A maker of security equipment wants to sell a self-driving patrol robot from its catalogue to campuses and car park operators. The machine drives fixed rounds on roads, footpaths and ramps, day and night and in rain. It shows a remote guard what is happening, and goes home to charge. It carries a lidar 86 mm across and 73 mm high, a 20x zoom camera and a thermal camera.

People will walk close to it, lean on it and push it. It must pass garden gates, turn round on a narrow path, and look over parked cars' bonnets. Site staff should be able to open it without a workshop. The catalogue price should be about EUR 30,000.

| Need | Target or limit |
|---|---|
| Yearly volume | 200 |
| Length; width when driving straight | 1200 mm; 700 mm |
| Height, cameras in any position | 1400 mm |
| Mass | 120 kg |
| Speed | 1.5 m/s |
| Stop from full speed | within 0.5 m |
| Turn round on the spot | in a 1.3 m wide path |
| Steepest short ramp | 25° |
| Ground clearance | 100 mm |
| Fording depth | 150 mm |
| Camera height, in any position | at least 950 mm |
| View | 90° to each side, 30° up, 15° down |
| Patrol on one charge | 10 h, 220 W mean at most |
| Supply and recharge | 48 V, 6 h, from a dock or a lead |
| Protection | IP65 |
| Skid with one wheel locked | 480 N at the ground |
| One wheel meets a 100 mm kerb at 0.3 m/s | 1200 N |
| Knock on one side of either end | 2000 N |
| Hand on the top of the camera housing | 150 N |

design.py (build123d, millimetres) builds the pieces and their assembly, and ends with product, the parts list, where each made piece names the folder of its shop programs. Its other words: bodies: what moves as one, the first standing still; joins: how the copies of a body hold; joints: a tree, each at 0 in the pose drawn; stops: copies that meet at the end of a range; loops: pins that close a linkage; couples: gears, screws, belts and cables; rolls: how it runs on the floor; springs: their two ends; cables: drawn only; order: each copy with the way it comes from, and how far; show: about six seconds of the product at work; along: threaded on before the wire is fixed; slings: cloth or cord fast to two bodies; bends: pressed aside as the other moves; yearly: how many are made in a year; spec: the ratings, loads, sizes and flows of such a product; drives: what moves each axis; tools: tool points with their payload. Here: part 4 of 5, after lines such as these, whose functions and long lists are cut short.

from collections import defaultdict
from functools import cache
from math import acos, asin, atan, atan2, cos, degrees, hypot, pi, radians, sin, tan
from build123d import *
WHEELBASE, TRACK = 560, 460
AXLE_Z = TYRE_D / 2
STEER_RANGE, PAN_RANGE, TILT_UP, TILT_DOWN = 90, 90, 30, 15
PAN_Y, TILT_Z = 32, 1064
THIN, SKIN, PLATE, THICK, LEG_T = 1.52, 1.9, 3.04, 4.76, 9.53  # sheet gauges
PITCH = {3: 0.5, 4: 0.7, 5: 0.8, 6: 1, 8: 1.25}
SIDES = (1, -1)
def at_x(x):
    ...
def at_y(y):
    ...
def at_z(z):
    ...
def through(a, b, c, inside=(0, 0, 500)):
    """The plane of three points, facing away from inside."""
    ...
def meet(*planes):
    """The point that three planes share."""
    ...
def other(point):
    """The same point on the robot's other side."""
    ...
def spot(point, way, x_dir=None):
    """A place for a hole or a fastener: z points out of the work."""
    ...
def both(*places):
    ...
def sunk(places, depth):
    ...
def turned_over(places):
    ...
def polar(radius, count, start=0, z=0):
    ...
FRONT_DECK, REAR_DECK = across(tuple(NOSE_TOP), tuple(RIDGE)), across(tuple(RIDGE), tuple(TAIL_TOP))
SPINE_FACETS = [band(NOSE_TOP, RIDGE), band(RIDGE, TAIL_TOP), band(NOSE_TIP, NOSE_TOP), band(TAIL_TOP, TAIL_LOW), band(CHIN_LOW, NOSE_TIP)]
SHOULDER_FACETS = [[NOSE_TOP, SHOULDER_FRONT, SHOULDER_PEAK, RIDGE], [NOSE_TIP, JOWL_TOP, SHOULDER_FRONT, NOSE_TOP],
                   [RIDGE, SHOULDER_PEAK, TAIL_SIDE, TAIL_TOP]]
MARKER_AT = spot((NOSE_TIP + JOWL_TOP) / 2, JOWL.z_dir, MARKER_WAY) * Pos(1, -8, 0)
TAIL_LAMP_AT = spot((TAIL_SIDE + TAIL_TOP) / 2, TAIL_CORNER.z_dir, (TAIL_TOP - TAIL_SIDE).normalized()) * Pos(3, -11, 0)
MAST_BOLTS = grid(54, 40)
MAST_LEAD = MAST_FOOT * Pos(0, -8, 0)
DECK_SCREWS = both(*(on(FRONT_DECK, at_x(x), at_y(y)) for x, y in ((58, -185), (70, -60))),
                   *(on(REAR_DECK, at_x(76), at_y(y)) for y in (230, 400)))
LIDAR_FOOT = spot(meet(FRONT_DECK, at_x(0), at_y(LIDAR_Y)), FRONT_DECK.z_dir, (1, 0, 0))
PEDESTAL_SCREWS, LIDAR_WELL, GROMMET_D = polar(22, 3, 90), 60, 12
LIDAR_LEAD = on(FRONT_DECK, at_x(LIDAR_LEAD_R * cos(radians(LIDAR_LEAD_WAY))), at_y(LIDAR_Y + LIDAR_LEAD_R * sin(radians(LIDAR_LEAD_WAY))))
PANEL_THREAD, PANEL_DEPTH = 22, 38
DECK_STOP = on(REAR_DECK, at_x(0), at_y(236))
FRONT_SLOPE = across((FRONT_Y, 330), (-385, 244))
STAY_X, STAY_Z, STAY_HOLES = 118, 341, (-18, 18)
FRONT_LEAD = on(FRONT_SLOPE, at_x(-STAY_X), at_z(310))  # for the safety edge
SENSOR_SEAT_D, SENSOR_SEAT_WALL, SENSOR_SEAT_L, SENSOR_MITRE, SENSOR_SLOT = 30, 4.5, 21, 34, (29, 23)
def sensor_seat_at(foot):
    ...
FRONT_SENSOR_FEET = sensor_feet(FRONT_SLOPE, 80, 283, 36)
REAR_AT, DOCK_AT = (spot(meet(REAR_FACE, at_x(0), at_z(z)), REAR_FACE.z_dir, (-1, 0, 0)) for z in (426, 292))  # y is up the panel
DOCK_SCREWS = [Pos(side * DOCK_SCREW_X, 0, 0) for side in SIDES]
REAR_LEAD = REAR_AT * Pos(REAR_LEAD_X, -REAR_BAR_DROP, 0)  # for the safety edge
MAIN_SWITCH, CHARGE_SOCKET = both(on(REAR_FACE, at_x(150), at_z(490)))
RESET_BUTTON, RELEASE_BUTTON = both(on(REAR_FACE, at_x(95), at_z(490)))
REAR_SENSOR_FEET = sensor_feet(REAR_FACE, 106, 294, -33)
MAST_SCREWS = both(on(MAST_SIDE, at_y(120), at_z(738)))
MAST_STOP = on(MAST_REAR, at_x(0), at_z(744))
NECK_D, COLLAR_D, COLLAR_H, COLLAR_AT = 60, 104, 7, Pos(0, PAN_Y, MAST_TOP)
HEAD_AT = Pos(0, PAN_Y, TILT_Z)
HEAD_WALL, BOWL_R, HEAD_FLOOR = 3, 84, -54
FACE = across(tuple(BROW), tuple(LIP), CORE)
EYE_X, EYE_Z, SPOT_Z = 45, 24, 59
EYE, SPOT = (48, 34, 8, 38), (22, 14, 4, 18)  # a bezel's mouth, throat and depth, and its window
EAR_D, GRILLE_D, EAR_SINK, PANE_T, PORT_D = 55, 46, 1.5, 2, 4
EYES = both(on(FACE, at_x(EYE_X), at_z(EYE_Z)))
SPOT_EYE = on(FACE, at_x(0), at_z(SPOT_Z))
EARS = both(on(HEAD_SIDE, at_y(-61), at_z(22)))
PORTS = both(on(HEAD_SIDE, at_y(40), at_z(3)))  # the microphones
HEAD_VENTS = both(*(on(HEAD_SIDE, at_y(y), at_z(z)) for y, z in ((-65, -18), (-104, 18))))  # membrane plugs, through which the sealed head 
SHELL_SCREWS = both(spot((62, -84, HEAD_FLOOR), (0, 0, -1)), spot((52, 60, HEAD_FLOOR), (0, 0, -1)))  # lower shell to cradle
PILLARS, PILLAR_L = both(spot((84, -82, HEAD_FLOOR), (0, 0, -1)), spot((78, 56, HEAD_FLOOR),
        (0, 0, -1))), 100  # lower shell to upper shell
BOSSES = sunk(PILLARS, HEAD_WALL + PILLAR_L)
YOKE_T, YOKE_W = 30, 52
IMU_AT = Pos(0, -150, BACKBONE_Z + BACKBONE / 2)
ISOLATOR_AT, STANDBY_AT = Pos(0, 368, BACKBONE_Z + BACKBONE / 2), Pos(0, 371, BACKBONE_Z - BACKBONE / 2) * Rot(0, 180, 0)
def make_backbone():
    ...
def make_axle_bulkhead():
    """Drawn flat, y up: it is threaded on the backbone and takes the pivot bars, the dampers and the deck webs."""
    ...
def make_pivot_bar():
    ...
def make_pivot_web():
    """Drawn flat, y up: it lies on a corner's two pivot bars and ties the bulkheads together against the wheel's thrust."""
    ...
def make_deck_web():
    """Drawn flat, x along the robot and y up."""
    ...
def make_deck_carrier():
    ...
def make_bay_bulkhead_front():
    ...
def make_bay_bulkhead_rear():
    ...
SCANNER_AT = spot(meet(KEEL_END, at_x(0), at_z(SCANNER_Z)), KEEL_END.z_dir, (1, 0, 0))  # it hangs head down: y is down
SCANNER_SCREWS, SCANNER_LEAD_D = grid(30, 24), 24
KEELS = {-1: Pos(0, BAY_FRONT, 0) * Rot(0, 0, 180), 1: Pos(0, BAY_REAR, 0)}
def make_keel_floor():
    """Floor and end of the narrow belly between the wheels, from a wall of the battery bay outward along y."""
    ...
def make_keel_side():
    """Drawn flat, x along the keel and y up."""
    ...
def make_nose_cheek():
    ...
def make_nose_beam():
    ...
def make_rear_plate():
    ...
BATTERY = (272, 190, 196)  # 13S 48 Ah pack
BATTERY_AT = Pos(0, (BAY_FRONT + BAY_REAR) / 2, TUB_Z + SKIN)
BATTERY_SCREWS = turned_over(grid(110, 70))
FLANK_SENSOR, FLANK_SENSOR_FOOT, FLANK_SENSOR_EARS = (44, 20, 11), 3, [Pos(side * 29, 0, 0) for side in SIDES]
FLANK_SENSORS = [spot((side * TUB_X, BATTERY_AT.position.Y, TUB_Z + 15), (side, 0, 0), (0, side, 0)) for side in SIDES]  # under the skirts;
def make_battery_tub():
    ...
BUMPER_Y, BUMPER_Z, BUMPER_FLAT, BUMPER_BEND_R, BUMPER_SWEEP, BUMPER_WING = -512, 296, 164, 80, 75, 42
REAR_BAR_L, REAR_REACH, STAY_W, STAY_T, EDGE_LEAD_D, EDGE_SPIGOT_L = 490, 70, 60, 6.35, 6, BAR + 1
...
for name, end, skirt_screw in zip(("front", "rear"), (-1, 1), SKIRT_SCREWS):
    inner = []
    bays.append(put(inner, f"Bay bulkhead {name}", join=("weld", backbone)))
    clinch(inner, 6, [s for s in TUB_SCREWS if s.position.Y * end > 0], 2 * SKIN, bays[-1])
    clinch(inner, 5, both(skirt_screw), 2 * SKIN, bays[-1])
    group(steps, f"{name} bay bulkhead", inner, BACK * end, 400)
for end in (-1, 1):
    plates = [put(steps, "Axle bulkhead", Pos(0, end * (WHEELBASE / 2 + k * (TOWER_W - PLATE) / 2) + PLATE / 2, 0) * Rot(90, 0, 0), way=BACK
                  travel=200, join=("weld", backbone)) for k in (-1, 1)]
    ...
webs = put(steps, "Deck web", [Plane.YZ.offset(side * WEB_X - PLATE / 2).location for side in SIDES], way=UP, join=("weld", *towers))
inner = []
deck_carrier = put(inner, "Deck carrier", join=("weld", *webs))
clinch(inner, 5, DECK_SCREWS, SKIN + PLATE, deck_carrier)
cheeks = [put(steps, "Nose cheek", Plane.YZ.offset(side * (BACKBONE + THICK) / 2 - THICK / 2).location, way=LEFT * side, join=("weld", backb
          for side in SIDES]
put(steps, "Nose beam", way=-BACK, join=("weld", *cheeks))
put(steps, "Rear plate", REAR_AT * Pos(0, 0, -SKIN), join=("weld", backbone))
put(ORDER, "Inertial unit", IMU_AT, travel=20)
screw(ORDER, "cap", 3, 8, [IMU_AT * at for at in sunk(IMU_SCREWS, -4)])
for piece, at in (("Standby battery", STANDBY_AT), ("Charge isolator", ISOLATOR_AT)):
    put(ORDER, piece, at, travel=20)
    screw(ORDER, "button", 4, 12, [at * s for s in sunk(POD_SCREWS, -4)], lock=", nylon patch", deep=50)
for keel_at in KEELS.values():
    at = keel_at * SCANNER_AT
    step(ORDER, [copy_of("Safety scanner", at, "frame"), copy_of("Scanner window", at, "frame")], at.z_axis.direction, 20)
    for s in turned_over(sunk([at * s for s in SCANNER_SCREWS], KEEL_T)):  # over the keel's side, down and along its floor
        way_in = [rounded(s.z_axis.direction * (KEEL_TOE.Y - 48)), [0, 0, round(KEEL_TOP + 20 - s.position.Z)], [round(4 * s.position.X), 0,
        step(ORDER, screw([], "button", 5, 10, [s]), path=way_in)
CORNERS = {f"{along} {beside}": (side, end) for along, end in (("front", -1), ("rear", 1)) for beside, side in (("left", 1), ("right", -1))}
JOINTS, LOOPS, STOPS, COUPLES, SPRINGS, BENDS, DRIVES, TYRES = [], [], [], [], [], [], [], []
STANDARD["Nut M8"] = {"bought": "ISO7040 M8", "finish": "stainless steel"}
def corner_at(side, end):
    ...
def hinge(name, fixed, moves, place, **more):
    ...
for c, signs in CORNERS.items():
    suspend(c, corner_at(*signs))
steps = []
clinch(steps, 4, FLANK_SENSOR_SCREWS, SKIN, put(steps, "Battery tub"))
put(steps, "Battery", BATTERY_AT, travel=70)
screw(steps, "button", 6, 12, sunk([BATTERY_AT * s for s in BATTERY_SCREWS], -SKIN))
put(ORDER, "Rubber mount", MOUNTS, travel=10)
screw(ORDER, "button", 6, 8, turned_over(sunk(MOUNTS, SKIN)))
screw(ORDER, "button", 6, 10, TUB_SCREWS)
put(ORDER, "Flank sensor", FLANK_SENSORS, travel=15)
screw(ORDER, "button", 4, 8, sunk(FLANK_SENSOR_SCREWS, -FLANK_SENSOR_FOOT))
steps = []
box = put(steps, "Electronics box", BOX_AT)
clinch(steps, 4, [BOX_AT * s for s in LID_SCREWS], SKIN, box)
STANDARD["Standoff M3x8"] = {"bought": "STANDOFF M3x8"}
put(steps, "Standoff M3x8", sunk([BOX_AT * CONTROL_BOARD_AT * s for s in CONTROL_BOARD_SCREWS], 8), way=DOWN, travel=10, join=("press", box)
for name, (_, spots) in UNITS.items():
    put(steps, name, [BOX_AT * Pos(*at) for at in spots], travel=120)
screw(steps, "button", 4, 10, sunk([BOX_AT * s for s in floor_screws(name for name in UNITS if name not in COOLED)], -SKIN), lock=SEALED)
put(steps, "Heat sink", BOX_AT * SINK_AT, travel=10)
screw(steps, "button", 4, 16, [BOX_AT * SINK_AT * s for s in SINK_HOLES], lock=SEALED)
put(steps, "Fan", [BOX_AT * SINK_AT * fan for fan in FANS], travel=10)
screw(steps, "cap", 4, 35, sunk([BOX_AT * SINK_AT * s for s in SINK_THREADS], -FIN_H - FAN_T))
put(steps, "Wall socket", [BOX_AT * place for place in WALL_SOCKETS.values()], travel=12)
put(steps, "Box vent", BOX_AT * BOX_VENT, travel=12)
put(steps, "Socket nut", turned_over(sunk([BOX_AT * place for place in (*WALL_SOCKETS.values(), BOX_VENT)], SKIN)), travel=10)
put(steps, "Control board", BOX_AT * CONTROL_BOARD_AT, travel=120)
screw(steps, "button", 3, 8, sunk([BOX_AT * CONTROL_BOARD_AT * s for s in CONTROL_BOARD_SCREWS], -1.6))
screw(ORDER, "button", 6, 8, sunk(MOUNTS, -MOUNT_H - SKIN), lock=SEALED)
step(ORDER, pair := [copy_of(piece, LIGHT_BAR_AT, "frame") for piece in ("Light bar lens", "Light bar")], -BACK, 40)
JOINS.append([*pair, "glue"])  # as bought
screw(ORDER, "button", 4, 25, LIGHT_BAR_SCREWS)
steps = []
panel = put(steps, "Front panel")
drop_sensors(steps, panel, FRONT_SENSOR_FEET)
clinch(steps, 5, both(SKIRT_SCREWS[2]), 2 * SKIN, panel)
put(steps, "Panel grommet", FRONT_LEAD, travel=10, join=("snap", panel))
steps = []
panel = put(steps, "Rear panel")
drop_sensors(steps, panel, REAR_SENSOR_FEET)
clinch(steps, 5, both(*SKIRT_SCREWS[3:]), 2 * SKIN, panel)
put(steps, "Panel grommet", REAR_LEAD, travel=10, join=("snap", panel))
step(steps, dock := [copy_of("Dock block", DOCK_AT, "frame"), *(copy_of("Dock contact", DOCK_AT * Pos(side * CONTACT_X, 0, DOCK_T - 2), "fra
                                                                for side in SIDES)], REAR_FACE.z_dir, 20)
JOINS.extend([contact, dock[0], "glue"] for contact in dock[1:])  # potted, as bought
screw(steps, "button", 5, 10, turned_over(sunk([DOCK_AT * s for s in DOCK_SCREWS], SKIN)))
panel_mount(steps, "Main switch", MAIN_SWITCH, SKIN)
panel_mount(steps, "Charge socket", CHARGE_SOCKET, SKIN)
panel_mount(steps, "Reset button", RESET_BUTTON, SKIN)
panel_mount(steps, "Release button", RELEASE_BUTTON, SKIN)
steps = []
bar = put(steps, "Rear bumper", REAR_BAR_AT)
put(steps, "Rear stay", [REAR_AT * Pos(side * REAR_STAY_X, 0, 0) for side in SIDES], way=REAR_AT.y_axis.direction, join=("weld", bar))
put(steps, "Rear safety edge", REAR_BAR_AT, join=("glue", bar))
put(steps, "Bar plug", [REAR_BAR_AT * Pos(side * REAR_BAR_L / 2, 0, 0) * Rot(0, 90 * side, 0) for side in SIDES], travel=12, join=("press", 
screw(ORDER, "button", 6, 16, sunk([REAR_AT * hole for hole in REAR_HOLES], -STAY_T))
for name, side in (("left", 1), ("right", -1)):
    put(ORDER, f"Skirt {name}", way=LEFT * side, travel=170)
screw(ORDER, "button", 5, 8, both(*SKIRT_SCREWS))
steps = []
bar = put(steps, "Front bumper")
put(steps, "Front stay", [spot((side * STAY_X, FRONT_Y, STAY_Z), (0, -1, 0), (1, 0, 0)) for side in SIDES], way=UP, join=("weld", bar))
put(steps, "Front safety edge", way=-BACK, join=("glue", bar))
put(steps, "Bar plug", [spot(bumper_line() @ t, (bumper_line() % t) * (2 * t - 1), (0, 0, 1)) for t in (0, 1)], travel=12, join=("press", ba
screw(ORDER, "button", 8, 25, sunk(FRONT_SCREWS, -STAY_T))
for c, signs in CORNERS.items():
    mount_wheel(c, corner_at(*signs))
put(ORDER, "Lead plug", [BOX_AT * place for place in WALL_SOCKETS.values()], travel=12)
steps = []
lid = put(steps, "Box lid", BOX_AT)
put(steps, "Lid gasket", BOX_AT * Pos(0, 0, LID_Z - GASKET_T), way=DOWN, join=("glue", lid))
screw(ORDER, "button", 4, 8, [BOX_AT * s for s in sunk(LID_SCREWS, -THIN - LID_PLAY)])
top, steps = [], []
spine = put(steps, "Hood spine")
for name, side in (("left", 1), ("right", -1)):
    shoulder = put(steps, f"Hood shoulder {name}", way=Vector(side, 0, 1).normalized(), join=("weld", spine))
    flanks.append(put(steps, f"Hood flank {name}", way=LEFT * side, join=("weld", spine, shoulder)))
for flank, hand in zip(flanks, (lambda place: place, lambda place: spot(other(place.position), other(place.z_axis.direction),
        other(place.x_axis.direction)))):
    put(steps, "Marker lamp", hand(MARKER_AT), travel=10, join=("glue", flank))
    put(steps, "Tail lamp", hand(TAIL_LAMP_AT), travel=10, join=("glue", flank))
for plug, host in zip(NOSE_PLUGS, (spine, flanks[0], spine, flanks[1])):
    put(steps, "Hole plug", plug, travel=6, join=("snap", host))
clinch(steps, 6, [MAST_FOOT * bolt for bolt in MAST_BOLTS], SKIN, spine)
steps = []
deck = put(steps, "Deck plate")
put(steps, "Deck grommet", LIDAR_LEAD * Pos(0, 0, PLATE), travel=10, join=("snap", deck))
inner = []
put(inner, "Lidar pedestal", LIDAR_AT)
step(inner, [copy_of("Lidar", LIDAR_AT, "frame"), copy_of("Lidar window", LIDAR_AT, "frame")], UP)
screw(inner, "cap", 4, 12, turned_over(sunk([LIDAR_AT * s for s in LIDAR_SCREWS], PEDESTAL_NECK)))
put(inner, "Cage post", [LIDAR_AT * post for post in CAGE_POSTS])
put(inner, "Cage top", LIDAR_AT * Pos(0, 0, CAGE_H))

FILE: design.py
screw(inner, "sunk", 4, 12, [LIDAR_AT * post * Pos(0, 0, CAGE_H + CAGE_TOP_T) for post in CAGE_POSTS])
group(steps, "lidar", inner, FRONT_DECK.z_dir)
screw(steps, "button", 5, 10, turned_over([LIDAR_FOOT * s for s in PEDESTAL_SCREWS]))
panel_mount(steps, "Stop button", DECK_STOP * Pos(0, 0, PLATE), PLATE)
group(top, "deck", steps, UP, 50)

def belt_drive(steps, name, at, fixed, large):
    """A stepper behind the plate at z = 0, its pulley, and the belt to the large pulley."""
    axis, rotor, out = at * Pos(0, -BELT_SPAN, 0), f"{name} motor", at.z_axis.direction
    face = axis * Pos(0, 0, -PAN_PLATE_T)
    drive = motor(steps, "Stepper", (face, face), fixed, rotor, -out, 30)
    screw(steps, "button", 3, 10, [axis * s for s in STEPPER_SCREWS], fixed)
    small = put(steps, "Small pulley", axis * Pos(0, 0, large[1]), rotor, travel=25)
    screw(steps, "set", 3, 4, [axis * Pos(0, 0, large[1]) * SET_SCREW_AT], rotor)
    # The endless belt is looped over the large pulley, goes onto the shaft with the small one, and is set by sliding the motor
    step(steps, [belt := copy_of("Timing belt", at * Pos(0, 0, large[1]), fixed)], in_place="wound")
    hinge(rotor, fixed, rotor, face)
    COUPLES.append({"follows": rotor, "drive": name, "between": [small, large[0]], "belt": belt})
    DRIVES.append({"joint": name, "by": drive, "rated": 1.8, "peak": 2.2, "speed": 60 if name == "pan" else 40})


# mast and pan stage
steps, inner = [], []
foot = put(inner, "Mast foot")
post = put(inner, "Mast post", way=REAR_DECK.z_dir, join=("weld", foot))
pan_plate = put(inner, "Pan plate", PAN_AT, join=("weld", post))
group(steps, "mast post", inner)
clinch(steps, 4, MAST_SCREWS, THIN + THICK, foot)
dowel(steps, PAN_PIN_D, 12, sunk([PAN_AT * stop for stop in PAN_STOPS], PAN_PLATE_T), "frame", [pan_plate])
inner = []
housing = put(inner, "Pan housing", PAN_AT)
bearing(inner, "6805", PAN_AT * Pos(0, 0, -PAN_HOUSING_L), "neck", "frame", DOWN, 12, housing)
put(inner, "Pan spacer", PAN_AT * Pos(0, 0, BEARINGS["6805"][3] - PAN_HOUSING_L), "neck", travel=50)
bearing(inner, "6805", PAN_AT * Pos(0, 0, -BEARINGS["6805"][3]), "neck", "frame", UP, 12, housing)
group(steps, "pan housing", inner, DOWN, 15)
screw(steps, "button", 4, 12, turned_over(sunk([PAN_AT * s for s in PAN_HOUSING_SCREWS], PAN_PLATE_T + 5)))
inner = []
pan_shaft = put(inner, "Pan shaft", PAN_AT, "neck")
pulley = put(inner, "Large pulley", PAN_AT, "neck", DOWN, 85)
screw(inner, "cap", 4, 20, [PAN_AT * Pos(0, 0, NECK_H - PULLEY_CBORE[1]) * s for s in PULLEY_SCREWS], "neck")
dowel(inner, PAN_PIN_D, 12, [PAN_AT * Pos(0, PAN_PIN_R, 2)], "neck", [pulley], DOWN)
group(steps, "pan shaft", inner, UP, 65)
put(steps, "Support washer", PAN_AT * Pos(0, 0, -PAN_HOUSING_L) * FLIP, "neck", travel=12)
put(steps, "Lock nut", PAN_AT * Pos(0, 0, -PAN_HOUSING_L - PAN_WASHER[2]) * FLIP, "neck", travel=12)
hinge("pan", "frame", "neck", PAN_AT, range=[-PAN_RANGE, PAN_RANGE])
belt_drive(steps, "pan", PAN_AT, "frame", (pulley, 0))
group(top, "mast", steps, UP)
screw(top, "cap", 6, 16, [FOOT_AT * bolt * Pos(0, 0, THICK) for bolt in MAST_BOLTS])
steps = []
front = put(steps, "Mast front")
rear = put(steps, "Mast rear", way=BACK, join=("weld", front))
cap = put(steps, "Mast cap", way=UP, join=("weld", front, rear))
put(steps, "Neck collar", COLLAR_AT, join=("glue", cap))
panel_mount(steps, "Stop button", MAST_STOP, THIN)
group(top, "mast cover", steps, path=[[0, 0, 18], [0, -60, 280]])
screw(top, "button", 4, 10, MAST_SCREWS)
put(top, "Neck seal", COLLAR_AT * Pos(0, 0, COLLAR_H), "neck", travel=12, join=("press", pan_shaft))

# head
AXIS_X = HEAD_AT * Rot(0, 90, 0)
steps, tilt_drive = [], HEAD_AT * TILT_DRIVE
yoke = put(steps, "Tilt yoke", HEAD_AT, "neck")
bearing(steps, "6901", AXIS_X * Pos(0, 0, -YOKE_T / 2), "head", "neck", -LEFT, 12, yoke)
put(steps, "Tilt bearing spacer", AXIS_X * Pos(0, 0, BEARINGS["6901"][3] - YOKE_T / 2), "head", travel=30)
bearing(steps, "6901", AXIS_X * Pos(0, 0, YOKE_T / 2 - BEARINGS["6901"][3]), "head", "neck", LEFT, 12, yoke)
put(steps, "Tilt shaft", AXIS_X, "head", travel=60)
put(steps, "Tilt spacer", AXIS_X * Pos(0, 0, -CHEEK_X), "head", -LEFT, 25)
pulley = put(steps, "Large pulley", tilt_drive * Pos(0, 0, 1), "head", travel=25)
hinge("tilt", "neck", "head", spot(HEAD_AT.position, (-1, 0, 0)), range=[-TILT_DOWN, TILT_UP])
belt_drive(steps, "tilt", tilt_drive, "neck", (pulley, 1))
inner = []
cradle = put(inner, "Camera cradle", HEAD_AT, "head")
clinch(inner, 4, [HEAD_AT * s for s in SHELL_SCREWS], 2 * HEAD_WALL + PLATE, cradle, "head")
put(inner, "Balance weight", HEAD_AT * BALANCE_AT, "head", travel=10)
screw(inner, "button", 4, 12, turned_over(sunk([HEAD_AT * BALANCE_AT * s for s in BALANCE_SCREWS], PLATE)), "head")
put(inner, "Standoff M3x8", sunk([HEAD_AT * HEAD_BOARD_AT * s for s in HEAD_BOARD_SCREWS], 8), "head", DOWN, 10, ("press", cradle))
put(inner, "Head board", HEAD_AT * HEAD_BOARD_AT, "head", travel=30)
screw(inner, "button", 3, 8, sunk([HEAD_AT * HEAD_BOARD_AT * s for s in HEAD_BOARD_SCREWS], -1.6), "head")
for piece, at, screws in zip(("Zoom camera", "Thermal camera", "Fill lamp"), WALL_FRONT, (CAMERA_SCREWS, CAMERA_SCREWS, LAMP_SCREWS)):
    step(inner, [copy_of(piece, HEAD_AT * at * Pos(0, 0, -PLATE), "head")], path=[[0, 8 + 2 * (piece == "Fill lamp"), 0], [0, 0, 80]])
    screw(inner, "button", 3, 8, [HEAD_AT * at * s for s in screws], "head")
group(steps, "cameras", inner, DOWN, 150)
screw(steps, "button", 6, 12, [HEAD_AT * s for s in both(spot((CHEEK_X + PLATE, 0, 0), (1, 0, 0)))], "head")
screw(steps, "button", 4, 12, [tilt_drive * s * Pos(0, 0, CHEEK_X + PLATE - YOKE_T / 2) for s in PULLEY_SCREWS], "head")
inner = []
lower_shell = put(inner, "Head lower shell", HEAD_AT, "head")
boot = put(inner, "Tilt boot", HEAD_AT, "head", travel=30, join=("glue", lower_shell))
JOINS.append([boot, yoke, "glue"])
group(steps, "head floor", inner, DOWN, 100)
screw(steps, "button", 4, 12, [HEAD_AT * s for s in SHELL_SCREWS], "head", ", nylon patch")
group(top, "gimbal", steps, UP)
screw(top, "cap", 5, 120, [HEAD_AT * s for s in sunk(YOKE_SCREWS, -YOKE_TOP)], "neck")
steps = []
shell = put(steps, "Head upper shell", HEAD_AT, "head")
STANDARD["Insert M4"] = {"bought": "INSERT M4x6"}
# The inserts are set hot, so that the wall flows into their knurls
put(steps, "Insert M4", [HEAD_AT * boss for boss in BOSSES], "head", travel=110, join=("press", shell))
for bezel, window, at, size in (("Eye bezel", "Thermal window", EYES[0], EYE), ("Eye bezel", "Camera window", EYES[1], EYE),
                                ("Lamp bezel", "Lamp window", SPOT_EYE, SPOT)):
    inner = []
    funnel = put(inner, bezel, HEAD_AT * at, "head", join=("glue", shell))
    put(inner, window, HEAD_AT * at * Pos(0, 0, -size[2]), "head", -FACE.z_dir, 10, ("glue", funnel))
    group(steps, window.lower(), inner, path=[rounded(FACE.z_dir * -8), [0, 0, -150]])
for ear, port in zip(EARS, PORTS):
    for piece, at in (("Speaker", ear), ("Microphone", port)):
        step(steps, [name := copy_of(piece, HEAD_AT * at * Pos(0, 0, -HEAD_WALL), "head")], path=[rounded(at.z_axis.direction * -12), [0, 0, -110]])
        JOINS.append([name, shell, "glue"])
    for piece in ("Speaker ring", "Speaker grille"):
        put(steps, piece, HEAD_AT * ear * Pos(0, 0, -EAR_SINK), "head", travel=6, join=("glue", shell))
put(steps, "Antenna", HEAD_AT * ANTENNA_AT, "head", DOWN, 130, ("glue", shell))
put(steps, "Vent plug", [HEAD_AT * vent for vent in HEAD_VENTS], "head", travel=8, join=("snap", shell))
put(steps, "Spacer stud", [HEAD_AT * boss for boss in BOSSES], "head", travel=110)
group(top, "head top", steps, UP, 160)  # a bead of silicone closes the mitre
screw(top, "button", 4, 12, [HEAD_AT * s for s in PILLARS], "head", ", nylon patch")
group(ORDER, "top", top, UP, 340)  # its seven plugs are screwed on the box while it hangs at this height
screw(ORDER, "button", 5, 12, sunk(DECK_SCREWS, -PLATE))

# ---------------------------------------------------------------- the harness
CABLES = []
BEND = 3.1  # a lead's bend radius over its diameter


def cable(d, *way, finish="black rubber"):
    """A lead along a line of corners, each rounded; a body's name stands before the corners that are tied to it."""
    body, corners = "frame", []
    for item in way:
        if isinstance(item, str):
            body = item
        else:
            corners.append((body, item.position if isinstance(item, Location) else Vector(item)))
    runs = [(b - a).normalized() for (_, a), (_, b) in zip(corners, corners[1:])]
    points = [(*corners[0], runs[0])]
    for (body, corner), u, v in zip(corners[1:], runs, runs[1:]):
        angle, radius = acos(min(1, u.dot(v))), BEND * d
        if angle < 0.01:
            points.append((body, corner, u))
            continue
        inward, start, count = (v - u * u.dot(v)).normalized(), corner - u * radius * tan(angle / 2), 1 + int(angle / 0.55)
        for a in (angle * k / count for k in range(count + 1)):
            points.append((body, start + (u * sin(a) + inward * (1 - cos(a))) * radius, u * cos(a) + inward * sin(a)))
    points.append((*corners[-1], runs[-1]))
    CABLES.append({"d": d, "finish": finish, "through": [[body, rounded(point, 2), rounded(run)] for body, point, run in points]})


def plug(unit, socket_name, copy=0):
    (_, _, height), places = UNITS[unit]
    return (BOX_AT * Pos(*places[copy]) * Pos(*PLUGS[unit][socket_name], height + PLUG_H)).position


def board_plug(name):
    return (BOX_AT * CONTROL_BOARD_AT * Pos(*CONTROL_SOCKETS[name], SOCKET_H)).position


def over(point, level):
    return Vector(point.X, point.Y, BOX_AT.position.Z + level)


def inside(d, a, b, level=84, **more):
    """A lead between two sockets in the box."""
    cable(d, a, over(a, level), over(b, level), b, **more)


def to_box(d, name, *way, shift=0, **more):
    """An outside lead along its corners to its plug on the box."""
    tail = BOX_AT * WALL_SOCKETS[name] * Pos(shift, 0, LEAD_PLUG_L)
    cable(d, *way, "frame", tail * Pos(0, 0, BEND * d + 3), tail, **more)


def from_wall(d, name, socket_at, level=76, shift=0, **more):
    """A wall socket's tail, to a socket in the box."""
    tail = BOX_AT * WALL_SOCKETS[name] * Pos(shift, 0, -SOCKET_TAIL)
    cable(d, tail, tail * Pos(0, 0, -BEND * d - 1), over(socket_at, level), socket_at, **more)


def pod_plug(name, socket_name, run=22):
    """The corners out of a socket of the standby battery or the charge isolator."""
    (height, sockets), at = PODS[name], STANDBY_AT if name == "Standby battery" else ISOLATOR_AT
    return [at * Pos(*sockets[socket_name], height + PLUG_H + more) for more in (0, run)]


def behind(place, depth, run=30, shift=0):
    """The corners out of the back of a part in a panel."""
    return [place * Pos(shift, 0, -depth), place * Pos(shift, 0, -depth - run)]


LID_TOP = BOX_AT.position.Z + LID_Z + THIN


def service_loop(x, y, turn_y, back_x, end_y, lift=0):
    """The corners of a slack loop on the box's lid: down at x and y, along to turn_y, and back beside itself to end_y."""
    z = LID_TOP + 4 + lift
    return [(x, y, z), (x, turn_y, z), (back_x, turn_y, z), (back_x, end_y, z)]


def window(end, x, z):
    """The corners through an axle's two bulkheads, from outboard."""
    return [(x, end * (WHEELBASE / 2 + 50), z), (x, end * (WHEELBASE / 2 - 32), z)]


# A wheel's lead is a torsion cable of nine cores: phases 3 x 1.5, brake 2 x 0.5, encoder 4 x 0.14 mm2. It is free from the kingpin's foot
# to the box, in a loop round the steering motor, so its 500 take the quarter turn of steering and the suspension's travel.
LEAD_Z, SHEATH_END, PHASE_Z, THIN_Z = LEG_Z + WHEEL_LEAD_D / 2 + 0.1, -34, WEB_FACE[0] - 1.6, WEB_FACE[0] - 4.4
for c, (side, end) in CORNERS.items():
    at, inward, leg = corner_at(side, end), -side * end, f"{c} leg"
    hub, back = at * Pos(0, 0, AXLE_Z) * Rot(0, 90, 0), WHEEL_PLUG_AT.position.X
    for y in (-2.7, 0, 2.7):
        cable(2.6, leg, *[hub * Pos(x, y, z) for x, z in ((1.2, SHEATH_END), (1.2, PHASE_Z), (-WINDING[0] / 2, PHASE_Z))], finish="yellow rubber")
    for y, corner, socket_at in ((-1.3, BRAKE_LEAD * Pos(0, 0, THIN_Z + 0.8 - WEB_FACE[1]), BRAKE_LEAD),
                                 (1.3, Pos(-28, 1.3, THIN_Z + 1), ENCODER_AT * Pos(31.5, 8, PHASE_Z - 0.4))):
        cable(2.4, leg, *[hub * Pos(x, y, z) for x, z in ((-2, SHEATH_END), (-2, THIN_Z), (-17, THIN_Z))], hub * corner, hub * socket_at)
    cable(WHEEL_LEAD_D, leg, *[at * Pos(x, 0, z) for x, z in ((SHEATH_END, AXLE_Z), (-100, AXLE_Z), (-100, 197), (back, 234))], at * WHEEL_PLUG_AT)
    to_box(WHEEL_LEAD_D, f"{c} wheel", leg, at * WHEEL_PLUG_AT * Pos(0, 0, WHEEL_PLUG_L),
           *[at * Pos(x, 0, z) for x, z in ((back, LEAD_Z), (1.3, LEAD_Z), (1.3, 370))],
           f"{c} carrier", at * Pos(0, 0, KINGPIN_TOP - 20), at * Pos(0, 0, 480),
           "frame", at * Pos(-18, -inward * 120, 490), at * Pos(-90, -inward * 120, 523))
    from_wall(WHEEL_LEAD_D, f"{c} wheel", plug("Hub drive", c.split()[1], end > 0), SOCKET_Z)
    to_box(6, f"{c} steering", f"{c} carrier", at * Pos(PINION_X, 0, HOUSING_TOP + COVER_T + STEER_MOTOR_H + 8), at * Pos(PINION_X, 0, 592),
           "frame", at * Pos(-95, inward * 46, 592))
    from_wall(6, f"{c} steering", plug("Fuse block", c), 82)

# battery, main switch and charging
terminal = {name: (BATTERY_AT * Pos(*at, BATTERY[2] + PLUG_H)).position for name, at in BATTERY_PLUGS.items()}
out_of_bay = {name: [at, (at.X, at.Y, 380), (at.X, 204, 380)] for name, at in terminal.items()}
cable(4, at := terminal["enable"], (at.X, at.Y, 396), (at.X, 130, 396), (60, 150, 438), (12, 170, 438), (12, 215, 438), (12, 230, 488),
      (12, 345, 488), *behind(MAIN_SWITCH, PANEL_DEPTH, 55)[::-1])
for name, level, finish in (("plus", 84, "red rubber"), ("minus", 76, "black rubber")):
    to_box(7, name, *out_of_bay[name], finish=finish)
    from_wall(7, name, plug("Fuse block", name), level, finish=finish)
cable(6, *out_of_bay["charge"][:2], (-80, 180, 380), (-14, 224, 480), *pod_plug("Charge isolator", "battery", 30)[::-1])
cable(6, *behind(CHARGE_SOCKET, PANEL_DEPTH, 45), *pod_plug("Charge isolator", "socket")[::-1])
cable(6, *behind(DOCK_AT, 10, 24, -3), (66, 380, 305), (66, 384, 472), *pod_plug("Charge isolator", "dock")[::-1])

# in the box
inside(7, plug("Fuse block", "contactor"), plug("Contactor", "in"), finish="red rubber")
inside(6, plug("Contactor", "steering"), plug("Fuse block", "steering"))
for copy, along in enumerate(("front", "rear")):
    inside(7, plug("Contactor", f"{along} drive"), plug("Hub drive", "power", copy), 92, finish="red rubber")
    inside(7, plug("Hub drive", "return", copy), plug("Fuse block", f"{along} return"), 100)
    inside(5, board_plug(f"{along} drive"), plug("Hub drive", "control", copy))
    inside(5, plug("Hub drive", "monitor", copy), plug("Safety relay", f"{along} monitor"), 78)  # both wheels' encoders, and the stop ramp
for volts in ("24", "12"):
    inside(5, plug("Fuse block", volts), plug(f"Converter {volts} V", "in"), 68)
inside(5, plug("Converter 24 V", "out"), board_plug("supply"), 98)
inside(5, plug("Converter 12 V", "out"), plug("Fuse block", "12 back"), 76)
inside(5, plug("Converter 12 V", "computer"), plug("Computer", "power"))
inside(4, plug("Converter 12 V", "router"), plug("Router", "power"), 92)
inside(5, plug("Computer", "network"), plug("Router", "computer"), 98, finish="blue rubber")
inside(4, plug("Computer", "bus"), board_plug("computer"), 76)
inside(4, plug("Fuse block", "bus"), board_plug("steering"), 92)
inside(5, plug("Safety relay", "board"), board_plug("relay"))
inside(4, plug("Safety relay", "bus"), board_plug("relay bus"), 76)
inside(3.5, plug("Safety relay", "coil"), plug("Contactor", "coil"), 104)
inside(4, plug("Converter 12 V", "relay"), plug("Safety relay", "12 in"), 100)
inside(4, plug("Safety relay", "12 out"), plug("Fuse block", "12 switched"), 92)

# fans, sensors, lamps and the stop circuit
for side, fan in zip(SIDES, FANS):
    at = BOX_AT * SINK_AT * fan * Pos(30, 0, FAN_T / 2)
    to_box(2.5, "fans", at, at * Pos(148, 0, 0), shift=1.5 * side)
from_wall(3, "fans", board_plug("fan"), 78)
to_box(6, "lidar", LIDAR_AT * LIDAR_PLUG, LIDAR_LEAD * Pos(0, 0, 22), LIDAR_LEAD * Pos(0, 0, -45), *service_loop(15, -165, 60, -26, -232))
from_wall(6, "lidar", plug("Router", "lidar"), 88)
to_box(4, "inertial unit", IMU_AT * Pos(-16, 0, 9), (-108, -150, 429), (-108, -195, 429), (-108, -225, 485))
from_wall(4, "inertial unit", plug("Computer", "imu"))
to_box(4.5, "light bar", *behind(LIGHT_BAR_AT, LIGHT_BAR_DEPTH, 30, 60), *window(-1, 24, 523))
from_wall(4.5, "light bar", board_plug("light bar"))
to_box(4, "front edge", FRONT_EDGE_LEAD * Pos(0, 0, -EDGE_SPIGOT_L),
       meet(at_x(-STAY_X), at_z(BUMPER_Z), Plane(FRONT_LEAD.position, z_dir=FRONT_SLOPE.z_dir.cross(LEFT))), FRONT_LEAD * Pos(0, 0, -40),
       *window(-1, -24, 523))
to_box(5, "front scanner", *behind(KEELS[-1] * SCANNER_AT, 12, 128), (-42, -200, 325), (-42, -200, 450), (-27, -228, 485))
for side, front, rear in zip(SIDES, FRONT_SENSOR_FEET, REAR_SENSOR_FEET):
    to_box(4, "front drop sensors", *behind(sensor_seat_at(front), PANEL_DEPTH, 16), (56 * side, -385, 430), *window(-1, 10 * side, 505),
           shift=2.2 * side)
    to_box(4, "rear drop sensors", *behind(sensor_seat_at(rear), PANEL_DEPTH, 16), (88 * side, 372, 520), *window(1, 24 + 4 * side, 556), (104, 236, 556),
           shift=2.2 * side)
for side, sensor, name in zip(SIDES, FLANK_SENSORS, ("left flank", "right flank")):
    lead = [sensor * Pos(0, FLANK_SENSOR[1] / 2 + up, 5) for up in (0, 130)]
    to_box(4, name, *lead, (side * 251, (BOX_AT * WALL_SOCKETS[name]).position.Y, 420))
for name in ("front edge", "front scanner", "front drop sensors", "rear drop sensors", "left flank", "right flank"):
    from_wall(4, name, plug("Safety relay", name))
to_box(4, "rear guards", REAR_LEAD * Pos(0, 0, REAR_REACH - EDGE_SPIGOT_L), REAR_LEAD * Pos(0, 0, -50), *window(1, -22, 523), shift=2.6)
to_box(5, "rear guards", *behind(KEELS[1] * SCANNER_AT, 12, 100), (-45, 208, 325), shift=-2.2)
from_wall(6, "rear guards", plug("Safety relay", "rear guards"), 84)
cable(4, *pod_plug("Standby battery", "button", 16), (-60, 395, 292), (-60, 398, 450), *behind(RELEASE_BUTTON, PANEL_DEPTH, 16, 4)[::-1])
for d, way, socket_at, shift in ((4.5, [*behind(RELEASE_BUTTON, PANEL_DEPTH, 30, -4), *window(1, -40, 548)], board_plug("release"), -4),
                                 (2.5, [*behind(RELEASE_BUTTON, PANEL_DEPTH, 38), *window(1, -35, 548)], plug("Safety relay", "release"), -0.4),
                                 (2.5, [*behind(RESET_BUTTON, PANEL_DEPTH), *window(1, -30, 548)], plug("Safety relay", "reset"), 2.2),
                                 (2.5, [*behind(DOCK_AT, 10, 14, 5), (-75, 372, 285), (-75, 372, 505), *window(1, -26, 548)],
                                  plug("Computer", "dock"), 4.8)):
    to_box(d, "rear panel", *way, shift=shift)
    from_wall(d, "rear panel", socket_at, shift=shift)
# the core that lifts the brakes goes from the key through both stop buttons' third contacts, and only then to the board
tails = [BOX_AT * WALL_SOCKETS[name] * Pos(0, 4, -SOCKET_TAIL) for name in ("rear panel", "stop buttons")]
cable(2.5, tails[0], *sunk(tails, 12), tails[1], finish="red rubber")
from_wall(2.5, "stop buttons", board_plug("release") + Vector(6, 0, 0), 88, shift=4.2, finish="red rubber")
from_wall(5, "stop buttons", plug("Safety relay", "stop"))


def under(facet, x, y):
    """A tie under the hood's skin."""
    return meet(through(*facet[:3]).offset(-SKIN - 5), at_x(x), at_y(y))


# Each pair of lamps is wired along the hood to its right shoulder, so that nothing of the frame lies over the leads.
for side, marker, tail in zip(SIDES, both(MARKER_AT), both(TAIL_LAMP_AT)):
    (_, rear_deck, nose, *_), (shoulder, _, rump), beside = SPINE_FACETS, SHOULDER_FACETS, 1.5 * side
    ties = [under(nose, 105, -395)] * (side > 0) + [under(nose, -105 + 2 * beside, -395), under(nose, -70, -332 + 2 * beside),
                                                    *(other(under(shoulder, 130 + beside, y)) for y in (-270, -120))]
    to_box(2.5, "markers", *behind(marker, 6, 20), *ties, *service_loop(-150 - beside, -120, 130, -176 + beside, -45 + beside),
           (-247, -45 + beside, LID_TOP + 4), shift=beside)
    ties = [under(rear_deck, x, 448) for x in (190, -150)] * (side > 0) + [under(rear_deck, -170 - beside, 400), other(under(rump, 170 + beside, 120))]
    to_box(2.5, "tail lamps", *behind(tail, 6, 20), *ties, *service_loop(-120 - beside, 120, -130, -94 + beside, 25 + beside, 5),
           (-247, 25 + beside, LID_TOP + 9), shift=beside)
for name in ("markers", "tail lamps"):
    from_wall(3, name, board_plug(name))


def down_the_mast(x, y, lane):
    """The corners from the mast's foot, round a loop on the box's lid, to above the rear sockets."""
    return [MAST_LEAD * Pos(x, y, 25), MAST_LEAD * Pos(x, y, -70), *service_loop(lane[0], 90, *lane[1:], 204, 9)]


to_box(5, "stop buttons", *behind(DECK_STOP, PANEL_DEPTH - PLATE, 24), (-22, 150, 594), *service_loop(-26, 110, -70, -60, 204, 9)[1:], shift=-2.6)
to_box(5, "stop buttons", *behind(MAST_STOP, PANEL_DEPTH, 31), *down_the_mast(0, 9, (-18, -95, -52))[1:], shift=2.6)
pan_plug = PAN_AT * Pos(0, -BELT_SPAN, -PAN_PLATE_T)

to_box(4, "mast", *behind(pan_plug, STEPPER_L + 4), (10, 112, 790), *down_the_mast(10, -4, (24, -80, 56)), shift=2.4)
from_wall(6, "mast", plug("Fuse block", "mast"), 92)
from_wall(4.5, "camera", plug("Router", "head"), finish="blue rubber")
from_wall(2.5, "antenna", plug("Router", "antenna"))


def head(*points):
    return [HEAD_AT * Pos(*point) for point in points]


def head_plug(name):
    return (HEAD_BOARD_AT * Pos(*HEAD_SOCKETS[name], SOCKET_H)).position


def through_the_neck(x, y, z):
    """From the yoke's window down the pan shaft; the run to the mast's foot takes the twist."""
    return ["neck", *head((x, y, z), (x, y, -150)), "frame", (x, PAN_Y + y, 850), (x, 116 + y, 770)]


supply, tilt = head_plug("supply"), head_plug("tilt")
to_box(4.5, "mast", "head", *head(supply, (supply.X, supply.Y, -12), (-29, -22, -14)), "neck", *head((-29, -2.4, -23)),
       *through_the_neck(2, -2.4, -23), *down_the_mast(2, -8, (16, -90, 64)), shift=-2.2)
to_box(4.5, "camera", "head", *head((-45, CAMERA_WALL_Y + PLATE + ZOOM_L, 34), (-45, -6, 34), (-29, 22, 20), (-29, 22, -10)), "neck",
       *head((-29, 2.4, -24)), *through_the_neck(2, 2.4, -24), *down_the_mast(-3, -3, (6, -105, 40)), finish="blue rubber")
antenna = (ANTENNA_AT * Pos(-22, 0, 1.5)).position
to_box(2.5, "antenna", "head", *head(antenna, (antenna.X, antenna.Y - 2, 40), (-21, -18, 16), (-21, -18, -18)), "neck", *head((-21, 0, -31)),
       *through_the_neck(-2.5, 0, -31), *down_the_mast(-9, -6, (-8, -115, -36)))
cable(3.5, "head", *head(tilt, (tilt.X, tilt.Y, -18), (-62, -36, -18)), "neck",
      *head((-68, 20, -22), (-68, BELT_SPAN, 0), (YOKE_T / 2 - PAN_PLATE_T - STEPPER_L - 4, BELT_SPAN, 0)))
for name, underside in (("zoom", EYE_Z - 27), ("thermal", EYE_Z - 22)):
    cable(3.5, "head", *head(at := head_plug(name), (at.X, at.Y, underside)))
cable(3.5, "head", *head((EYE_X - 22, -62, EYE_Z), (25 - EYE_X, -62, EYE_Z)))
cable(2.5, "head", *head(at := head_plug("lamp"), (0, at.Y, 20), (0, -72, 40), (0, -72, SPOT_Z), (0, CAMERA_WALL_Y + PLATE + 14, SPOT_Z)))
for name, ear in zip(("left speaker", "right speaker"), EARS):
    at = head_plug(name)
    cable(2.5, "head", *[HEAD_AT * corner for corner in behind(ear, HEAD_WALL + 17, 20)], *head((2 * at.X, at.Y, -12), (at.X, at.Y, -12), at))
for name, port in zip(("left microphone", "right microphone"), PORTS):
    at, side = head_plug(name), port.position.X / abs(port.position.X)
    cable(2, "head", *[HEAD_AT * corner for corner in behind(port, HEAD_WALL + MICROPHONE[1], 16)], *head((side * 72, -44, -8), (at.X, at.Y, -8), at))

# ---------------------------------------------------------------- the pieces
STEEL, SHEET, BILLET = "mild steel S235", "aluminium 5052-H32", "aluminium 6061-T6"
GUNMETAL, GLOSS, POWDER, ANODISED, HEAD_GREY = "#55565a metallic paint", "gloss black paint", "black paint", "black anodised", "#45474d paint"
MADE = {
    (SHEET, GUNMETAL): ["Hood spine", "Hood flank left", "Hood flank right", "Hood shoulder left", "Hood shoulder right"],
    (SHEET, GLOSS): ["Skirt left", "Skirt right", "Front panel", "Rear panel", "Mast front", "Mast rear", "Mast cap"],
    (BILLET, GLOSS): ["Sensor seat"],
    (SHEET, POWDER): ["Deck plate", "Leg cover", "Speaker grille"],
    (SHEET, "aluminium"): ["Electronics box", "Box lid", "Mast foot", "Mast post", "Camera cradle", "Wheel ring", "Speaker ring"],
    (STEEL, POWDER): ["Backbone", "Axle bulkhead", "Pivot bar", "Pivot web", "Deck web", "Deck carrier", "Bay bulkhead front", "Bay bulkhead rear",
                      "Keel floor", "Keel side", "Nose cheek", "Battery tub", "Front bumper", "Rear bumper"],
    ("structural steel S355", POWDER): ["Nose beam", "Rear plate", "Front stay", "Rear stay", "Wheel leg"],
    (STEEL, "zinc steel"): ["Balance weight"],
    (BILLET, ANODISED): ["Wishbone", "Neck collar", "Steering housing", "Gear cover", "Wheel rim", "Outer hub cover", "Inner hub cover",
                         "Lidar pedestal", "Cage post", "Cage top", "Pan shaft", "Tilt yoke", "Eye bezel", "Lamp bezel", "Heat sink"],
    (BILLET, "aluminium"): ["Pan plate", "Pan housing"],
    ("alloy steel 42CrMo4", "black plated"): ["Kingpin", "Wheel axle"],
    ("alloy steel 42CrMo4", "steel"): ["Steering gear", "Steering pinion"],
    ("stainless steel 303", "stainless steel"): ["Upper reducer", "Lower reducer", "Kingpin spacer", "Pan spacer", "Tilt spacer",
                                                 "Tilt bearing spacer", "Tilt shaft", "Pivot sleeve"],
    ("spring steel", POWDER): ["Coil spring"],
    ("ASA", HEAD_GREY): ["Head upper shell", "Head lower shell"],
    ("foam", "black foam"): ["Lid gasket"],
    ("rubber EPDM", "black rubber"): ["Tilt boot"],
    ("FR4", "green"): ["Control board", "Head board"],
}


def thread(place, d, depth, male=False, pitch=None, start=0):
    return {"male": male, "d": d, "pitch": pitch or PITCH[d], "from": rounded((place * Pos(0, 0, -start)).position),
            "to": rounded((place * Pos(0, 0, -depth)).position)}


def tapped(places, d, depth):
    return [thread(place, d, depth) for place in places]


def bought(name, finish, material, grams, threads=()):
    return {"bought": name, "finish": finish, "material": material, "grams": grams, **({"threads": list(threads)} if threads else {})}


HUB_MOTOR = "frameless outrunner hub motor 48 V 400 W, 36 slots, 40 magnets, wound for 12.5 A rated and 28 A peak"
STEER_MOTOR = "servo gear motor 48 V 100 W, planetary gearbox 36:1, 9 N m, with absolute encoder and CAN driver, IP65"
STEPPER = "NEMA 17 closed-loop stepper motor 12 V 1.5 A, 0.5 N m, with absolute encoder and CAN driver"
BRAKE = "spring-applied twin-disc brake 24 V, 36 N m, 24 W to release and 6 W to hold"
ENCODER, TAPER_BEARING = "absolute magnetic ring encoder 5 V, 16 bit, RS-485", "taper roller bearing 32005 X"
SCANNER = "safety laser scanner 24 V 4 W, IP67, with switched fields"
DAMPER, LIDAR = "oil damper 150 mm, 21 mm stroke, with end stops", "3D lidar 16 channels 12 V 10 W, IP65"
LIGHT_BAR, DOCK = "LED light bar 24 V 18 W, IP65", "dock charging contact block 60 V 20 A, with infrared receiver, IP65"
PANEL = [thread(Pos(), PANEL_THREAD, 14, True, 1)]
CASED = {
    "Hub drive": ("dual hub servo drive 48 V 2 x 15 A, 30 A peak, CAN, with encoder outputs and a stop ramp input", 450),
    "Computer": ("industrial computer 12 V 40 W, cooled through its base", 900),
    "Contactor": ("DC contactor 48 V 100 A, 24 V coil with suppressor and precharge", 300),
    "Fuse block": ("fuse block 58 V with 60 A main fuse, branch fuses and CAN junction", 240),
    "Converter 24 V": ("DC-DC converter 48 V to 24 V 10 A", 280), "Converter 12 V": ("DC-DC converter 48 V to 12 V 15 A", 280),
    "Safety relay": ("programmable two-channel safety relay 24 V 4 W, with CAN, four encoder inputs, ramp outputs and three delayed contacts", 330),
    "Router": ("5G and Wi-Fi router with Ethernet switch 12 V 8 W", 280),
}
BOUGHT = {
    "Tyre": bought("solid cushion tyre 12 x 3", "black rubber", "rubber NR", 2100),
    "Hub stator": bought(HUB_MOTOR, "copper", "steel", 2100), "Hub rotor": bought(HUB_MOTOR, "steel", "steel", 720),
    "Brake magnet": bought(BRAKE, "steel", "steel", 1440, tapped(turned_over([Pos(0, 0, WEB_FACE[1]) * s for s in BRAKE_SCREWS]), 4, 10)),
    "Brake disc": bought(BRAKE, "dark grey paint", "bakelite", 26),
    "Brake hub": bought("hexagon hub for a brake disc, 68 across flats", "steel", "steel", 170),
    "Encoder ring": bought(ENCODER, "steel", "stainless steel 304", 18), "Encoder head": bought(ENCODER, "green plastic", "PA6", 4),
    "Steering motor": bought(STEER_MOTOR, ANODISED, "aluminium", 1050, tapped(turned_over(polar(20, 4, 45)), 4, 11)),
    "Steering motor shaft": bought(STEER_MOTOR, "steel", "steel", 60, tapped([spot((0, 0, 0.5 - PINION_DROP), (0, 0, -1))], 4, 12)),
    "Stepper": bought(STEPPER, "black paint", "steel", 420, tapped(STEPPER_SCREWS, 3, 6)), "Stepper shaft": bought(STEPPER, "steel", "steel", 7),
    "Damper body": bought(DAMPER, ANODISED, "aluminium", 110, [thread(Pos(), 28, 45, True, 1.5, 17)]),
    "Damper rod": bought(DAMPER, "chrome", "steel", 110),
    "Bump rubber": bought(DAMPER, "black foam", "foam", 8),
    "Preload ring": bought("spring seat ring M28x1.5", ANODISED, "aluminium", 11, [thread(Pos(0, 0, 6), 28, 6, pitch=1.5)]),
    "Link bush": bought("flanged plain bush 15 x 17 x 12", "dark grey plastic", "PA6-GF30", 1),
    "Taper bearing cone": bought(TAPER_BEARING, "steel", "bearing steel 100Cr6", 76),
    "Taper bearing cup": bought(TAPER_BEARING, "steel", "bearing steel 100Cr6", 37),
    "Shaft seal": bought("shaft seal DIN 3760 32 x 47 x 7", "black rubber", "rubber NBR", 9),
    **{name: bought(f"shaft lock nut DIN 981 {size}, self-locking", "steel", "steel", grams, [thread(Pos(0, 0, height), d, height, pitch=pitch)])
       for name, size, grams in (("Lock nut", "KM4", 19), ("Stator nut", "KM5", 28)) for d, pitch, *_, height in [LOCK_NUTS[size]]},
    "Support washer": bought("support washer DIN 988 S 20 x 28 x 2", "steel", "steel", 5),
    "Kingpin shim": bought("shim rings DIN 988 25 x 35, a pack of 0.4 to 1.2 chosen at assembly", "steel", "steel", 2),
    "Axle nut, thread lock": {"bought": "ISO4035 M20x1.5", "finish": "zinc steel"},
    "End washer": bought("shaft end washer 4.3 x 20 x 1.5", "steel", "steel", 3.5),
    **{f"{kind.title()} key": bought("parallel key DIN 6885 {} x {} x {}".format(*size), "steel", "steel C45",
                                     round(size[0] * size[1] * size[2] / 140)) for kind, size in KEYS.items()},
    "Large pulley": bought("timing pulley HTD 3M, 72 teeth, bored and tapped to order", "aluminium", "aluminium", 110,
                           tapped(sunk(PULLEY_SCREWS, -PULLEY_L), 4, PULLEY_L - PULLEY_NOSE)),
    "Small pulley": bought("timing pulley HTD 3M, 16 teeth", "aluminium", "aluminium", 7, [thread(SET_SCREW_AT, 3, 3.5)]),
    "Timing belt": bought("timing belt HTD 255-3M, 9 wide", "black rubber", "rubber CR", 6),
    "Neck seal": bought("V-ring V-60A", "black rubber", "rubber EPDM", 6),
    "Top seal": bought("sealing ring G 15 x 21 x 3", "black rubber", "rubber NBR", 1),
    "Lead bush": bought("sleeved rubber grommet 8 x 11", "black rubber", "rubber EPDM", 1),
    "Axle bung": bought("single cable seal 8 x 11", "black rubber", "rubber EPDM", 1),
    "Panel grommet": bought("rubber grommet 8 x 12, 2 grip", "black rubber", "rubber EPDM", 1),
    "Deck grommet": bought("sealing grommet 6 x 12, 3 grip", "black rubber", "rubber EPDM", 1),
    "Wall socket": bought("keyed bulkhead socket M16, IP67, with the contacts for its lead", "nickel", "brass C360", 18,
                          [thread(Pos(), 16, 8, True, 1.5), thread(Pos(0, 0, 13.5), 14, 10, True, 1)]),
    "Lead plug": bought("keyed screw-lock plug, IP67, with the contacts for its lead", "black plastic", "PA6", 10,
                        [thread(Pos(0, 0, 13.5), 14, 9.5, pitch=1)]),
    "Wheel plug": bought("keyed in-line plug and socket, 3 x 30 A and 6 x 2 A, IP67", "black plastic", "PA6", 20),
    "Box vent": bought("membrane vent M16, IP67", "black plastic", "PA6", 3, [thread(Pos(), 16, 8, True, 1.5)]),
    "Socket nut": bought("lock nut M16x1.5", "black plastic", "PA6", 1, [thread(Pos(0, 0, 5), 16, 5, pitch=1.5)]),
    "Panel nut": bought("panel nut M22x1", "stainless steel", "stainless steel 304", 4, [thread(Pos(0, 0, 3), PANEL_THREAD, 3, pitch=1)]),
    "Rubber mount": bought("rubber mount 20 x 15, M6", "black rubber", "rubber NR", 16, tapped([Pos(0, 0, MOUNT_H), FLIP], 6, 7)),
    "Bar plug": bought("ribbed tube plug 20 x 20", "black plastic", "HDPE", 2),
    "Hole plug": bought("barbed blanking plug 3.2", "black plastic", "rubber EPDM", 0.1),
    "Vent plug": bought("barbed membrane vent 3.2", "black plastic", "rubber EPDM", 0.1),
    "Front safety edge": bought("rubber safety edge switch 24 V, 610 long, IP65", "black rubber", "rubber EPDM", 90),
    "Rear safety edge": bought("rubber safety edge switch 24 V, 490 long, IP65", "black rubber", "rubber EPDM", 72),
    "Battery": bought("lithium battery 48 V 48 Ah with protection board, 80 A fuse, thermistor, enable input and one-way 15 A charge port, IP67",
                      "dark grey paint", "aluminium", 14500, tapped(BATTERY_SCREWS, 6, 12)),
    **{name: bought(title, "dark grey paint" if name[0] in "CFS" else "aluminium", "aluminium", grams, tapped(unit_screws(name), 4, 9))
       for name, (title, grams) in CASED.items()},
    "Standby battery": bought("lithium standby battery 24 V 2 Ah with charger, protection board, thermistor, fuse and blocking diode, IP67",
                              "dark grey paint", "ABS", 380),
    "Charge isolator": bought("two-input ideal-diode module 60 V 20 A, with a fuse in each input, IP67", "dark grey paint", "aluminium", 140),
    "Safety scanner": bought(SCANNER, "black paint", "aluminium", 520, tapped(turned_over(SCANNER_SCREWS), 5, 9.5)),
    "Scanner window": bought(SCANNER, "#0c1024 plastic", "PC", 10),
    "Drop sensor": bought("time-of-flight drop and step sensor M22, 8 x 8 zones over 45 degrees, 24 V 0.5 W, IP67", "black plastic", "PA6", 25, PANEL),
    "Flank sensor": bought("ultrasonic guard sensor 24 V 0.5 W, lobe 100 x 30 degrees, 1.5 m, IP67", "black plastic", "PBT-GF30", 25),
    "Fan": bought("fan 60 x 15 with finger guard, 24 V 2 W, IP68", "black plastic", "PBT-GF30", 50),
    "Inertial unit": bought("inertial unit 5 V 0.5 W, IP67", "red paint", "aluminium", 40),
    "Lidar": bought(LIDAR, "aluminium", "aluminium", 620, tapped(turned_over(LIDAR_SCREWS), 4, 10)),
    "Lidar window": bought(LIDAR, "#0c1024 plastic", "PC", 30),
    "Zoom camera": bought("20x zoom low-light network camera 12 V 5 W", "black plastic", "aluminium", 300, tapped(CAMERA_SCREWS, 3, 7)),
    "Thermal camera": bought("thermal camera 384 x 288, 12 V 2 W", "black plastic", "aluminium", 120, tapped(CAMERA_SCREWS, 3, 7)),
    "Fill lamp": bought("LED fill lamp 12 V 3 W", "black plastic", "aluminium", 20, tapped(LAMP_SCREWS, 3, 7)),
    "Camera window": bought("coated glass window 38 x 2", "clear", "glass", 6),
    "Thermal window": bought("germanium window 38 x 2", "#14161c plastic", "glass", 12),
    "Lamp window": bought("glass window 18 x 2", "clear", "glass", 1),
    "Speaker": bought("waterproof speaker 45 mm 8 ohm 3 W", "black plastic", "ABS", 35),
    "Microphone": bought("waterproof electret microphone 10 mm", "black plastic", "aluminium", 1),
    "Spacer stud": bought("hexagon spacer stud M4 x 100, male and female", "aluminium", "aluminium", 11,
                          [thread(Pos(), 4, 6, True), thread(Pos(0, 0, PILLAR_L), 4, 10)]),
    "Antenna": bought("5G and Wi-Fi patch antenna", "black plastic", "PC", 6),
    "Light bar": bought(LIGHT_BAR, "chrome", "aluminium", 260, tapped(LIGHT_BAR_FEET, 4, 11)), "Light bar lens": bought(LIGHT_BAR, "clear", "PC", 10),
    "Marker lamp": bought("LED marker lamp 24 V 0.5 W, IP65", "#e0401c plastic", "PC", 3),
    "Tail lamp": bought("LED tail lamp 24 V 0.5 W, IP65", "#a01830 plastic", "PC", 4),
    "Stop button": bought("emergency stop button 22 mm, 3 NC, 24 V 6 A, IP65", "#6e1414 plastic", "PA6", 35, PANEL),
    "Main switch": bought("rotary selector switch 22 mm, 60 V 2 A, IP65", "black plastic", "PA6", 60, PANEL),
    "Reset button": bought("push button 22 mm, 1 NO, 24 V, IP65", "black plastic", "PA6", 30, PANEL),
    "Release button": bought("key switch 22 mm with spring return, 2 NO and 2 NC, 24 V 6 A, IP65", "black plastic", "PA6", 70, PANEL),
    "Charge socket": bought("capped charging socket 60 V 10 A, IP65", "black plastic", "PA6", 35, PANEL),
    "Dock block": bought(DOCK, "black plastic", "PA6-GF30", 190, tapped(turned_over(DOCK_SCREWS), 5, 9)),
    "Dock contact": bought(DOCK, "nickel", "copper", 50),
}
PLANNED_THREADS = {"Cage post": [thread(Pos(), 5, POST_STUD, True)], "Lidar pedestal": tapped(CAGE_POSTS, 5, 12),
                   "Sensor seat": [thread(Pos(), PANEL_THREAD, SENSOR_SEAT_L, pitch=1)]}
PIECES = {name: {"folder": name.lower().replace(" ", "_"), "material": material, "finish": finish,
                 **({"threads": PLANNED_THREADS[name]} if name in PLANNED_THREADS else {})}
          for (material, finish), names in MADE.items() for name in names} | BOUGHT | STANDARD

SPIN = round(degrees(atan(WHEELBASE / TRACK)), 1)  # each wheel square to the line from the robot's middle

if __name__ == "__main__":
    assembly = Compound(children=[
        PLACES["Backbone"][0] * make_backbone(),  # Backbone-1
        PLACES["Bay bulkhead front"][0] * make_bay_bulkhead_front(),  # Bay bulkhead front-1
        *[place * make_clinch_nut(6) for place in PLACES["Clinch nut M6"]],  # Clinch nut M6
        *[place * make_clinch_nut(5) for place in PLACES["Clinch nut M5"]],  # Clinch nut M5
        PLACES["Bay bulkhead rear"][0] * make_bay_bulkhead_rear(),  # Bay bulkhead rear-1
        *[place * make_axle_bulkhead() for place in PLACES["Axle bulkhead"]],  # Axle bulkhead
        *[place * make_pivot_bar() for place in PLACES["Pivot bar"]],  # Pivot bar
        *[place * make_pivot_web() for place in PLACES["Pivot web"]],  # Pivot web
        *[place * make_keel_floor() for place in PLACES["Keel floor"]],  # Keel floor
        *[place * make_keel_side() for place in PLACES["Keel side"]],  # Keel side
        *[place * make_deck_web() for place in PLACES["Deck web"]],  # Deck web
        PLACES["Deck carrier"][0] * make_deck_carrier(),  # Deck carrier-1
        *[place * make_nose_cheek() for place in PLACES["Nose cheek"]],  # Nose cheek
        PLACES["Nose beam"][0] * make_nose_beam(),  # Nose beam-1
        PLACES["Rear plate"][0] * make_rear_plate(),  # Rear plate-1
        PLACES["Inertial unit"][0] * make_imu(),  # Inertial unit-1
        *[place * make_screw("cap", 3, 8) for place in PLACES["Cap screw M3x8, thread lock"]],  # Cap screw M3x8, thread lock
        PLACES["Standby battery"][0] * make_pod("Standby battery"),  # Standby battery-1
        *[place * make_screw("button", 4, 12) for place in PLACES["Button screw M4x12, nylon patch"]],  # Button screw M4x12, nylon patch
        PLACES["Charge isolator"][0] * make_pod("Charge isolator"),  # Charge isolator-1
        *[place * make_scanner() for place in PLACES["Safety scanner"]],  # Safety scanner
        *[place * make_scanner_window() for place in PLACES["Scanner window"]],  # Scanner window
        *[place * make_screw("button", 5, 10) for place in PLACES["Button screw M5x10, thread lock"]],  # Button screw M5x10, thread lock
        *[place * make_wishbone() for place in PLACES["Wishbone"]],  # Wishbone
        *[place * make_link_bush() for place in PLACES["Link bush"]],  # Link bush
        *[place * make_pivot_sleeve() for place in PLACES["Pivot sleeve"]],  # Pivot sleeve
        *[place * make_screw("cap", 8, 30) for place in PLACES["Cap screw M8x30, thread lock"]],  # Cap screw M8x30, thread lock
        *[place * make_wheel_leg() for place in PLACES["Wheel leg"]],  # Wheel leg
        *[place * make_kingpin() for place in PLACES["Kingpin"]],  # Kingpin
        *[place * make_screw("sunk", 6, 25) for place in PLACES["Countersunk screw M6x25, thread lock"]],  # Countersunk screw M6x25, thread lock
        *[place * make_dowel(STOP_PIN_D, STOP_PIN_L) for place in PLACES["Dowel 6x22"]],  # Dowel 6x22
        *[place * make_steering_housing() for place in PLACES["Steering housing"]],  # Steering housing
        *[place * make_taper_ring(cup=False) for place in PLACES["Taper bearing cone"]],  # Taper bearing cone
        *[place * make_taper_ring(cup=True) for place in PLACES["Taper bearing cup"]],  # Taper bearing cup
        *[place * make_shaft_seal(*SEAL) for place in PLACES["Shaft seal"]],  # Shaft seal
        *[place * make_kingpin_spacer() for place in PLACES["Kingpin spacer"]],  # Kingpin spacer
        *[place * make_sleeve(*KINGPIN_SHIM[:2], 0, KINGPIN_SHIM[2]) for place in PLACES["Kingpin shim"]],  # Kingpin shim
        *[place * make_key("gear") for place in PLACES["Gear key"]],  # Gear key
        *[place * make_steering_gear() for place in PLACES["Steering gear"]],  # Steering gear
        *[place * make_lock_nut("KM4") for place in PLACES["Lock nut"]],  # Lock nut
        *[place * make_gear_cover() for place in PLACES["Gear cover"]],  # Gear cover
        *[place * make_shaft_seal(*TOP_SEAL) for place in PLACES["Top seal"]],  # Top seal
        *[place * make_steering_motor() for place in PLACES["Steering motor"]],  # Steering motor
        *[place * make_steering_motor_shaft() for place in PLACES["Steering motor shaft"]],  # Steering motor shaft
        *[place * make_screw("sunk", 4, 20) for place in PLACES["Countersunk screw M4x20, thread lock"]],  # Countersunk screw M4x20, thread lock
        *[place * make_key("pinion") for place in PLACES["Pinion key"]],  # Pinion key
        *[place * make_steering_pinion() for place in PLACES["Steering pinion"]],  # Steering pinion
        *[place * make_sleeve(4.3, END_WASHER_D, 0, 1.5) for place in PLACES["End washer"]],  # End washer
        *[place * make_screw("button", 4, 10) for place in PLACES["Button screw M4x10, thread lock"]],  # Button screw M4x10, thread lock
        *[place * make_lead_bush() for place in PLACES["Lead bush"]],  # Lead bush
        *[place * make_dowel(5, 20) for place in PLACES["Dowel 5x20"]],  # Dowel 5x20
        *[place * make_screw("cap", 6, 25) for place in PLACES["Cap screw M6x25, thread lock"]],  # Cap screw M6x25, thread lock
        *[place * make_damper_body() for place in PLACES["Damper body"]],  # Damper body
        *[place * make_damper_rod() for place in PLACES["Damper rod"]],  # Damper rod
        *[place * make_bump_rubber() for place in PLACES["Bump rubber"]],  # Bump rubber
        *[place * make_coil_spring() for place in PLACES["Coil spring"]],  # Coil spring
        *[place * make_preload_ring() for place in PLACES["Preload ring"]],  # Preload ring
        *[place * make_upper_reducer() for place in PLACES["Upper reducer"]],  # Upper reducer
        *[place * make_lower_reducer() for place in PLACES["Lower reducer"]],  # Lower reducer
        *[place * make_screw("cap", 8, 65) for place in PLACES["Cap screw M8x65"]],  # Cap screw M8x65
        *[place * make_locking_nut() for place in PLACES["Nut M8"]],  # Nut M8
        *[place * make_screw("cap", 8, 120) for place in PLACES["Cap screw M8x120"]],  # Cap screw M8x120
        PLACES["Battery tub"][0] * make_battery_tub(),  # Battery tub-1
        PLACES["Battery"][0] * make_battery(),  # Battery-1
        *[place * make_flank_sensor() for place in PLACES["Flank sensor"]],  # Flank sensor
        *[place * make_screw("button", 6, 12) for place in PLACES["Button screw M6x12, thread lock"]],  # Button screw M6x12, thread lock
        *[place * make_rubber_mount() for place in PLACES["Rubber mount"]],  # Rubber mount
        *[place * make_screw("button", 6, 8) for place in PLACES["Button screw M6x8, thread lock"]],  # Button screw M6x8, thread lock
        *[place * make_screw("button", 6, 10) for place in PLACES["Button screw M6x10, thread lock"]],  # Button screw M6x10, thread lock

        PLACES["Electronics box"][0] * make_electronics_box(),  # Electronics box-1
        *[place * make_clinch_nut(4) for place in PLACES["Clinch nut M4"]],  # Clinch nut M4
        *[place * make_sleeve(3, 4.2, 0, 8) for place in PLACES["Standoff M3x8"]],  # Standoff M3x8
